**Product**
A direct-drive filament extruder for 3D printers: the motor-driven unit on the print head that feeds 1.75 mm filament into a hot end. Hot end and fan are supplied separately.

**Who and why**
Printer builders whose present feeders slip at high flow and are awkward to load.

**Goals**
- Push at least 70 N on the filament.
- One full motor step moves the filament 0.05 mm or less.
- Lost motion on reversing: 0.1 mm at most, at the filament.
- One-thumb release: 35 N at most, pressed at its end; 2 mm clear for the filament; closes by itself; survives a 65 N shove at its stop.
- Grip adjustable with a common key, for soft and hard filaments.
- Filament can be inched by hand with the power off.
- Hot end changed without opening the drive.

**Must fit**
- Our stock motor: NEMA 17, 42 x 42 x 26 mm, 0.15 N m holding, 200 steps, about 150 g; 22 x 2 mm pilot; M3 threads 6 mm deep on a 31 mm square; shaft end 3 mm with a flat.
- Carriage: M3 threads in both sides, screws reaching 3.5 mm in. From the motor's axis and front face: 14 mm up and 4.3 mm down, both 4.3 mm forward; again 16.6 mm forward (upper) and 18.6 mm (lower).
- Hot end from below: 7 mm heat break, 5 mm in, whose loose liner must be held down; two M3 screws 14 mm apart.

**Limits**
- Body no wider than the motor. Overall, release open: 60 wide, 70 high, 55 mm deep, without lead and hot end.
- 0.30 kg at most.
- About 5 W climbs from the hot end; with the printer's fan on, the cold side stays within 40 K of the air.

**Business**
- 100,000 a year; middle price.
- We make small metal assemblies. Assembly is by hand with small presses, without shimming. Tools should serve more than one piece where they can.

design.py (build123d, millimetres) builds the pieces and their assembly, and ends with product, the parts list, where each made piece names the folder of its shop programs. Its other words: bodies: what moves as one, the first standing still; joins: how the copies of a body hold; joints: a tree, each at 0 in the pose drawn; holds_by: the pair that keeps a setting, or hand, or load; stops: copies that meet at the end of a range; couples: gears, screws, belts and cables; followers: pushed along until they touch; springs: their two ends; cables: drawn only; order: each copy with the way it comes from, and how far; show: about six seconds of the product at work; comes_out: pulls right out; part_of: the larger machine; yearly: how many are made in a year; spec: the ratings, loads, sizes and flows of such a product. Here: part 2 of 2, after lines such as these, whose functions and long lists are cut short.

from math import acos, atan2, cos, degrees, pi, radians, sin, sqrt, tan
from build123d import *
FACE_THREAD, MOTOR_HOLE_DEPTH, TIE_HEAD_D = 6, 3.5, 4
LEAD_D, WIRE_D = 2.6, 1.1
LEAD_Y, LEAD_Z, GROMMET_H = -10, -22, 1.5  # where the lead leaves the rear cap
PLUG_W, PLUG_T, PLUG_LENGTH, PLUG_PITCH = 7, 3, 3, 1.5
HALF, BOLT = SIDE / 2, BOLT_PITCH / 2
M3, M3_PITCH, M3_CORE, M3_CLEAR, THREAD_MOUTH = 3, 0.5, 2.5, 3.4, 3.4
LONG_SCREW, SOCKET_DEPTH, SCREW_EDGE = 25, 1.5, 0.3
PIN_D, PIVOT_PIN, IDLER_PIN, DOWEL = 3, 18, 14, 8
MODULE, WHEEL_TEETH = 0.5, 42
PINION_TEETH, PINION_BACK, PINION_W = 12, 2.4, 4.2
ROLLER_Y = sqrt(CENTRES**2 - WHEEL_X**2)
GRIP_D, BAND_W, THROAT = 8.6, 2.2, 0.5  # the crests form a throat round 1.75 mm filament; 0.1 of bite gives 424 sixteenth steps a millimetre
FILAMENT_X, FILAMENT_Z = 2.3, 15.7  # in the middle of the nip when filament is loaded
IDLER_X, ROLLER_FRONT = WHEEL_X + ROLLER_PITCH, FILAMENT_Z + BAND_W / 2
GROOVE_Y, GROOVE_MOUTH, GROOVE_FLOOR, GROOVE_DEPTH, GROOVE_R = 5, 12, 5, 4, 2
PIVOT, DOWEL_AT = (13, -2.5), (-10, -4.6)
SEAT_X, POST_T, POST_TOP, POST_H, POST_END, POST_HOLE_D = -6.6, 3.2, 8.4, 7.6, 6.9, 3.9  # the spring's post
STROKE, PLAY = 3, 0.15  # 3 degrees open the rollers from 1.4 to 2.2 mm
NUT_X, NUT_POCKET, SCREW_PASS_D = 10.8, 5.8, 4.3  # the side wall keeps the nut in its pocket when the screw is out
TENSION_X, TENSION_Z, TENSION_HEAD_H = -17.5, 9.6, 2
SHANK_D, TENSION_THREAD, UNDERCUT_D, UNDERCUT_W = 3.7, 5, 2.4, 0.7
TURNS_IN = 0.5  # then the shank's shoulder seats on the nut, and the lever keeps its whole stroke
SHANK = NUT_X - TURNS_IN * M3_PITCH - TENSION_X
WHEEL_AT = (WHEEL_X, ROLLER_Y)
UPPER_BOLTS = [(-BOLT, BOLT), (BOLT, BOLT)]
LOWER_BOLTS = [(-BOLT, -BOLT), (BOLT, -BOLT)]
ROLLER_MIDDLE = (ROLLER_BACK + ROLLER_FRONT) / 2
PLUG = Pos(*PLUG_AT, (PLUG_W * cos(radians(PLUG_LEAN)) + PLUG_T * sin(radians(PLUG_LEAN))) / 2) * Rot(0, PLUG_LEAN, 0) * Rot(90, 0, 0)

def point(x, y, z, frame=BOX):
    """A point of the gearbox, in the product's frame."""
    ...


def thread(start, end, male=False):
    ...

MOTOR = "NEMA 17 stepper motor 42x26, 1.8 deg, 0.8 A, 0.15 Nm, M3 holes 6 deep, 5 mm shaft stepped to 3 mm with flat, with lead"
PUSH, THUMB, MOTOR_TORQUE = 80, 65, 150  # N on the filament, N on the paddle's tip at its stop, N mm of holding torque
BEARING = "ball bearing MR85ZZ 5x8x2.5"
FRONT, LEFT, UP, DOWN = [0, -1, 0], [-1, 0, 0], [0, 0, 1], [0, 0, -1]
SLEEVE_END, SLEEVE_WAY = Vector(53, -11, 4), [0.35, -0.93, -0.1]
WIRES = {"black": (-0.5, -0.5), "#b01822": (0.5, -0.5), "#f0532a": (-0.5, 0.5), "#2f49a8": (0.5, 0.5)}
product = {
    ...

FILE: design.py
    "pieces": {
        "Rear housing": {"folder": "rear_housing", "material": "aluminium A380", "finish": "#6c6c6e paint"},
        "Front housing": {"folder": "front_housing", "material": "aluminium A380", "finish": "#6c6c6e paint"},
        "Lever": {"folder": "lever", "material": "aluminium A380", "finish": "#6c6c6e paint"},
        "Heatsink": {"folder": "heatsink", "material": "aluminium 6063-T6", "finish": "aluminium"},
        "Pinion": {"folder": "pinion", "material": "case-hardening steel 16MnCr5", "finish": "blackened steel"},
        "Drive roller": {"folder": "roller", "material": "case-hardening steel 16MnCr5", "finish": "steel"},
        "Idler roller": {"folder": "roller", "material": "case-hardening steel 16MnCr5", "finish": "steel"},
        "Wheel": {"folder": "wheel", "material": "sintered steel", "finish": "blackened steel"},
        "Drive shaft": {"folder": "drive_shaft", "material": "steel C45", "finish": "steel"},
        "Tension screw": {"folder": "tension_screw", "material": "stainless steel 304", "finish": "stainless steel",
                          "threads": [thread((0, 0, -SHANK - UNDERCUT_W), (0, 0, -SHANK - TENSION_THREAD), male=True)]},
        "Inlet bush": {"folder": "inlet_bush", "material": "phosphor bronze", "finish": "bronze"},
        "Guide tube": {"folder": "guide_tube", "material": "PTFE", "finish": "white plastic"},
        "Spring": {"folder": "spring", "material": "spring steel", "finish": "blackened steel"},  # patented wire, grade DH, ends ground flat
        "Motor front cap": {"bought": MOTOR, "material": "aluminium", "finish": "#232323 paint", "grams": 30,
                            "threads": [thread((*at, 0), (*at, -FACE_THREAD)) for at in UPPER_BOLTS + LOWER_BOLTS]},
        "Motor stator": {"bought": MOTOR, "material": "steel", "finish": "#66625b paint", "grams": 90},
        "Motor rear cap": {"bought": MOTOR, "material": "aluminium", "finish": "#232323 paint", "grams": 25},
        "Motor shaft": {"bought": MOTOR, "material": "steel", "finish": "steel", "grams": 4},
        "Plug": {"bought": "4-way plug, 1.5 mm pitch, on the motor's lead", "material": "PA6", "finish": "white plastic", "grams": 0.2},
        "Bearing inner ring": {"bought": BEARING, "material": "bearing steel 100Cr6", "finish": "steel"},
        "Bearing outer ring": {"bought": BEARING, "material": "bearing steel 100Cr6", "finish": "steel"},
        "Needle cage": {"bought": "needle roller cage K3x5x7", "material": "bearing steel 100Cr6", "finish": "steel"},
        "Thrust washer": {"bought": "NYLON M3"},
        "Idler pin": {"bought": f"hardened and ground dowel pin ISO 8734 {PIN_D}x{IDLER_PIN}", "material": "bearing steel 100Cr6", "finish": "steel"},
        "Pivot pin": {"bought": f"ISO2338 {PIN_D}x{PIVOT_PIN}"},
        "Dowel": {"bought": f"ISO2338 {PIN_D}x{DOWEL}"},
        "Nut": {"bought": "ISO4032 M3"},
        "Long screw": {"bought": f"ISO4762 M3x{LONG_SCREW}", "material": "stainless steel 304", "finish": "stainless steel"},
    },
    "bodies": {
        "frame": ["Motor front cap-1", "Rear housing-1", "Front housing-1"],
        "rotor": ["Motor shaft-1", "Pinion-1"],
        "drive": ["Drive shaft-1", "Drive roller-1", "Wheel-1", "Bearing inner ring-1", "Bearing inner ring-2"],
        "lever": ["Lever-1", "Idler pin-1", "Thrust washer-1", "Thrust washer-2"],  # the washers float on the pin
        "idler": ["Idler roller-1", "Needle cage-1"],  # the cage rolls between pin and roller, slower than the roller
        "nut": ["Nut-1"],
        "screw": ["Tension screw-1"],
    },
    "joins": [
        ["Pinion-1", "Motor shaft-1", "glue"],
        ["Wheel-1", "Drive shaft-1", "press"],
        ["Drive roller-1", "Drive shaft-1", "press"],
        ["Bearing inner ring-1", "Drive shaft-1", "press"],
        ["Bearing inner ring-2", "Drive shaft-1", "press"],
        ["Pivot pin-1", "Rear housing-1", "press"],
        ["Dowel-1", "Rear housing-1", "press"],
        ["Idler pin-1", "Lever-1", "press"],
        ["Inlet bush-1", "Front housing-1", "press"],
        ["Guide tube-1", "Front housing-1", "press"],
    ],
    "joints": [
        {"name": "motor", "type": "hinge", "on": "frame", "moves": "rotor", "at": point(0, 0, 0), "axis": FRONT},
        {"name": "feed", "type": "hinge", "on": "frame", "moves": "drive", "at": point(*WHEEL_AT, ROLLER_MIDDLE), "axis": FRONT},
        {"name": "release", "type": "hinge", "on": "frame", "moves": "lever", "at": point(*PIVOT, ROLLER_MIDDLE), "axis": [0, 1, 0], "range": [0, STROKE]},
        {"name": "idle", "type": "hinge", "on": "lever", "moves": "idler", "at": point(IDLER_X, ROLLER_Y, ROLLER_MIDDLE), "axis": FRONT},
        # the nut rocks in the lever's pocket, and the screw, which slides in the spring's post, keeps it in line
        {"name": "pull", "type": "slide", "on": "frame", "moves": "nut", "at": point(NUT_X, GROOVE_Y, TENSION_Z), "axis": [1, 0, 0],
         "range": [0, round((GROOVE_Y - PIVOT[1]) * tan(radians(STROKE)), 1)]},
        # from two turns out to fully in, the pinch rises from 29 to 62 N
        {"name": "tension", "type": "screw", "on": "nut", "moves": "screw", "at": point(NUT_X, GROOVE_Y, TENSION_Z), "axis": [1, 0, 0], "pitch": M3_PITCH,
         "range": [(TURNS_IN - TENSION_THREAD / M3_PITCH) * 360, TURNS_IN * 360], "comes_out": True, "holds_by": ["Spring-1", "Tension screw-1"]},
    ],
    "stops": [
        {"joint": "release", "at": 0, "between": ["Lever-1", "Front housing-1"]},
        {"joint": "release", "at": STROKE, "between": ["Lever-1", "Rear housing-1"]},
        {"joint": "tension", "at": TURNS_IN * 360, "between": ["Tension screw-1", "Nut-1"]},
    ],
    "couples": [
        {"follows": "feed", "drive": "motor", "ratio": -PINION_TEETH / WHEEL_TEETH, "between": ["Wheel-1", "Pinion-1"]},
        {"follows": "idle", "drive": "feed", "ratio": -1, "between": ["Idler roller-1", "Drive roller-1"]},
    ],
    "followers": [{"joint": "pull", "between": ["Nut-1", "Lever-1"], "toward": -1}],
    "springs": [{"copy": "Spring-1", "from": ["screw", point(TENSION_X, GROOVE_Y, TENSION_Z)], "to": ["frame", point(SEAT_X, GROOVE_Y, TENSION_Z)]}],
    "cables": [
        {"d": LEAD_D, "finish": "black rubber", "through": [["frame", point(HALF + 1, LEAD_Y, LEAD_Z), [1, 0, 0]], ["frame", [44, 4, 5.5], [0.6, -0.8, -0.1]], ["frame", list(SLEEVE_END), SLEEVE_WAY]]},
        *[{"d": WIRE_D, "finish": f"{colour} plastic",
           "through": [["frame", list(SLEEVE_END + (x, 0, z)), SLEEVE_WAY], ["frame", [53.5 + 1.5 * x, -22, 3.5 + 2 * z], [-0.15, -1, 0]], ["frame", point(0, (k - 1.5) * PLUG_PITCH, 0, PLUG), [-0.2, -1, 0]]]}
          for k, (colour, (x, z)) in enumerate(WIRES.items())],
    ],
    "order": [
        {"put": ["Motor front cap-1", "Motor stator-1", "Motor rear cap-1", "Motor shaft-1"]},
        {"put": ["Plug-1"], "from": UP, "travel": 10},  # it comes crimped to the motor's lead
        {"put": ["Pinion-1"], "from": FRONT, "travel": 10},
        {"group": "rear", "steps": [
            {"put": ["Rear housing-1"]},
            {"put": ["Pivot pin-1", "Dowel-1"], "from": FRONT, "travel": 25}]},
        {"put": ["@rear"], "from": FRONT, "travel": 15},
        {"group": "output", "steps": [
            {"put": ["Drive shaft-1"]},
            {"put": ["Drive roller-1"], "from": [0, 1, 0], "travel": 20},
            {"put": ["Wheel-1"], "from": [0, 1, 0], "travel": 10},
            {"put": ["Bearing outer ring-1", "Bearing inner ring-1"], "from": [0, 1, 0], "travel": 10},
            {"put": ["Bearing outer ring-2", "Bearing inner ring-2"], "from": FRONT, "travel": 10}]},
        {"put": ["@output"], "from": FRONT, "travel": 25},
        {"group": "roller", "steps": [
            {"put": ["Idler roller-1"]},
            {"put": ["Needle cage-1"], "from": FRONT, "travel": 10}]},
        {"group": "arm", "steps": [
            {"put": ["Lever-1"]},  # its fork takes the washers and the idler one by one, and the pin shuts them in
            {"put": ["Thrust washer-1"], "from": LEFT, "travel": 15},
            {"put": ["@roller"], "from": LEFT, "travel": 15},
            {"put": ["Thrust washer-2"], "from": LEFT, "travel": 15},
            {"put": ["Idler pin-1"], "from": FRONT, "travel": 20},
            {"put": ["Nut-1"], "from": [1, 0, 0], "travel": 8}]},
        {"put": ["@arm"], "from": FRONT, "travel": 25},  # gears and needles get grease, and the gripping teeth stay dry
        {"group": "front", "steps": [
            {"put": ["Front housing-1"]},
            {"put": ["Inlet bush-1"], "from": UP, "travel": 10},
            {"put": ["Guide tube-1"], "from": DOWN, "travel": 30},
            {"put": ["Heatsink-1"], "from": DOWN, "travel": 15}]},
        {"put": ["@front"], "from": FRONT, "travel": 25},
        {"put": ["Long screw-1", "Long screw-2", "Long screw-3"], "from": FRONT, "travel": 30},  # 0.5 N m, with threadlocker
        {"put": ["Spring-1"], "from": LEFT, "travel": 20},
        {"put": ["Tension screw-1"], "from": LEFT, "travel": 40},
    ],
    "spec": {
        "volts": 24,
        "mates": [["Motor front cap-1", "NEMA 17"], ["Heatsink-1", "M3"]],
        "work": [{"drive": "motor", "by": "motor", "out": "feed", "travel": 360 * PINION_TEETH / WHEEL_TEETH, "newtons": PUSH * GRIP_D / 2, "rated": MOTOR_TORQUE}],
        "loads": [{"joint": "feed", "newton_metres": PUSH * GRIP_D / 2000}, {"joint": "release", "newtons": THUMB},
                  {"on": "Heatsink-1", "newtons": PUSH, "way": DOWN, "at": point(FILAMENT_X, -HALF, FILAMENT_Z)}],
    },
    "show": [
        {"move": {"release": STROKE}, "seconds": 0.7},
        {"move": {"release": 0}, "seconds": 0.5},
        {"move": {"tension": -360}, "seconds": 0.5},
        {"move": {"tension": 0}, "seconds": 0.5},
        {"move": {"motor": 1260}, "seconds": 3.5, "steady": True},
        {"move": {"motor": 1080}, "seconds": 0.5},
    ],
}
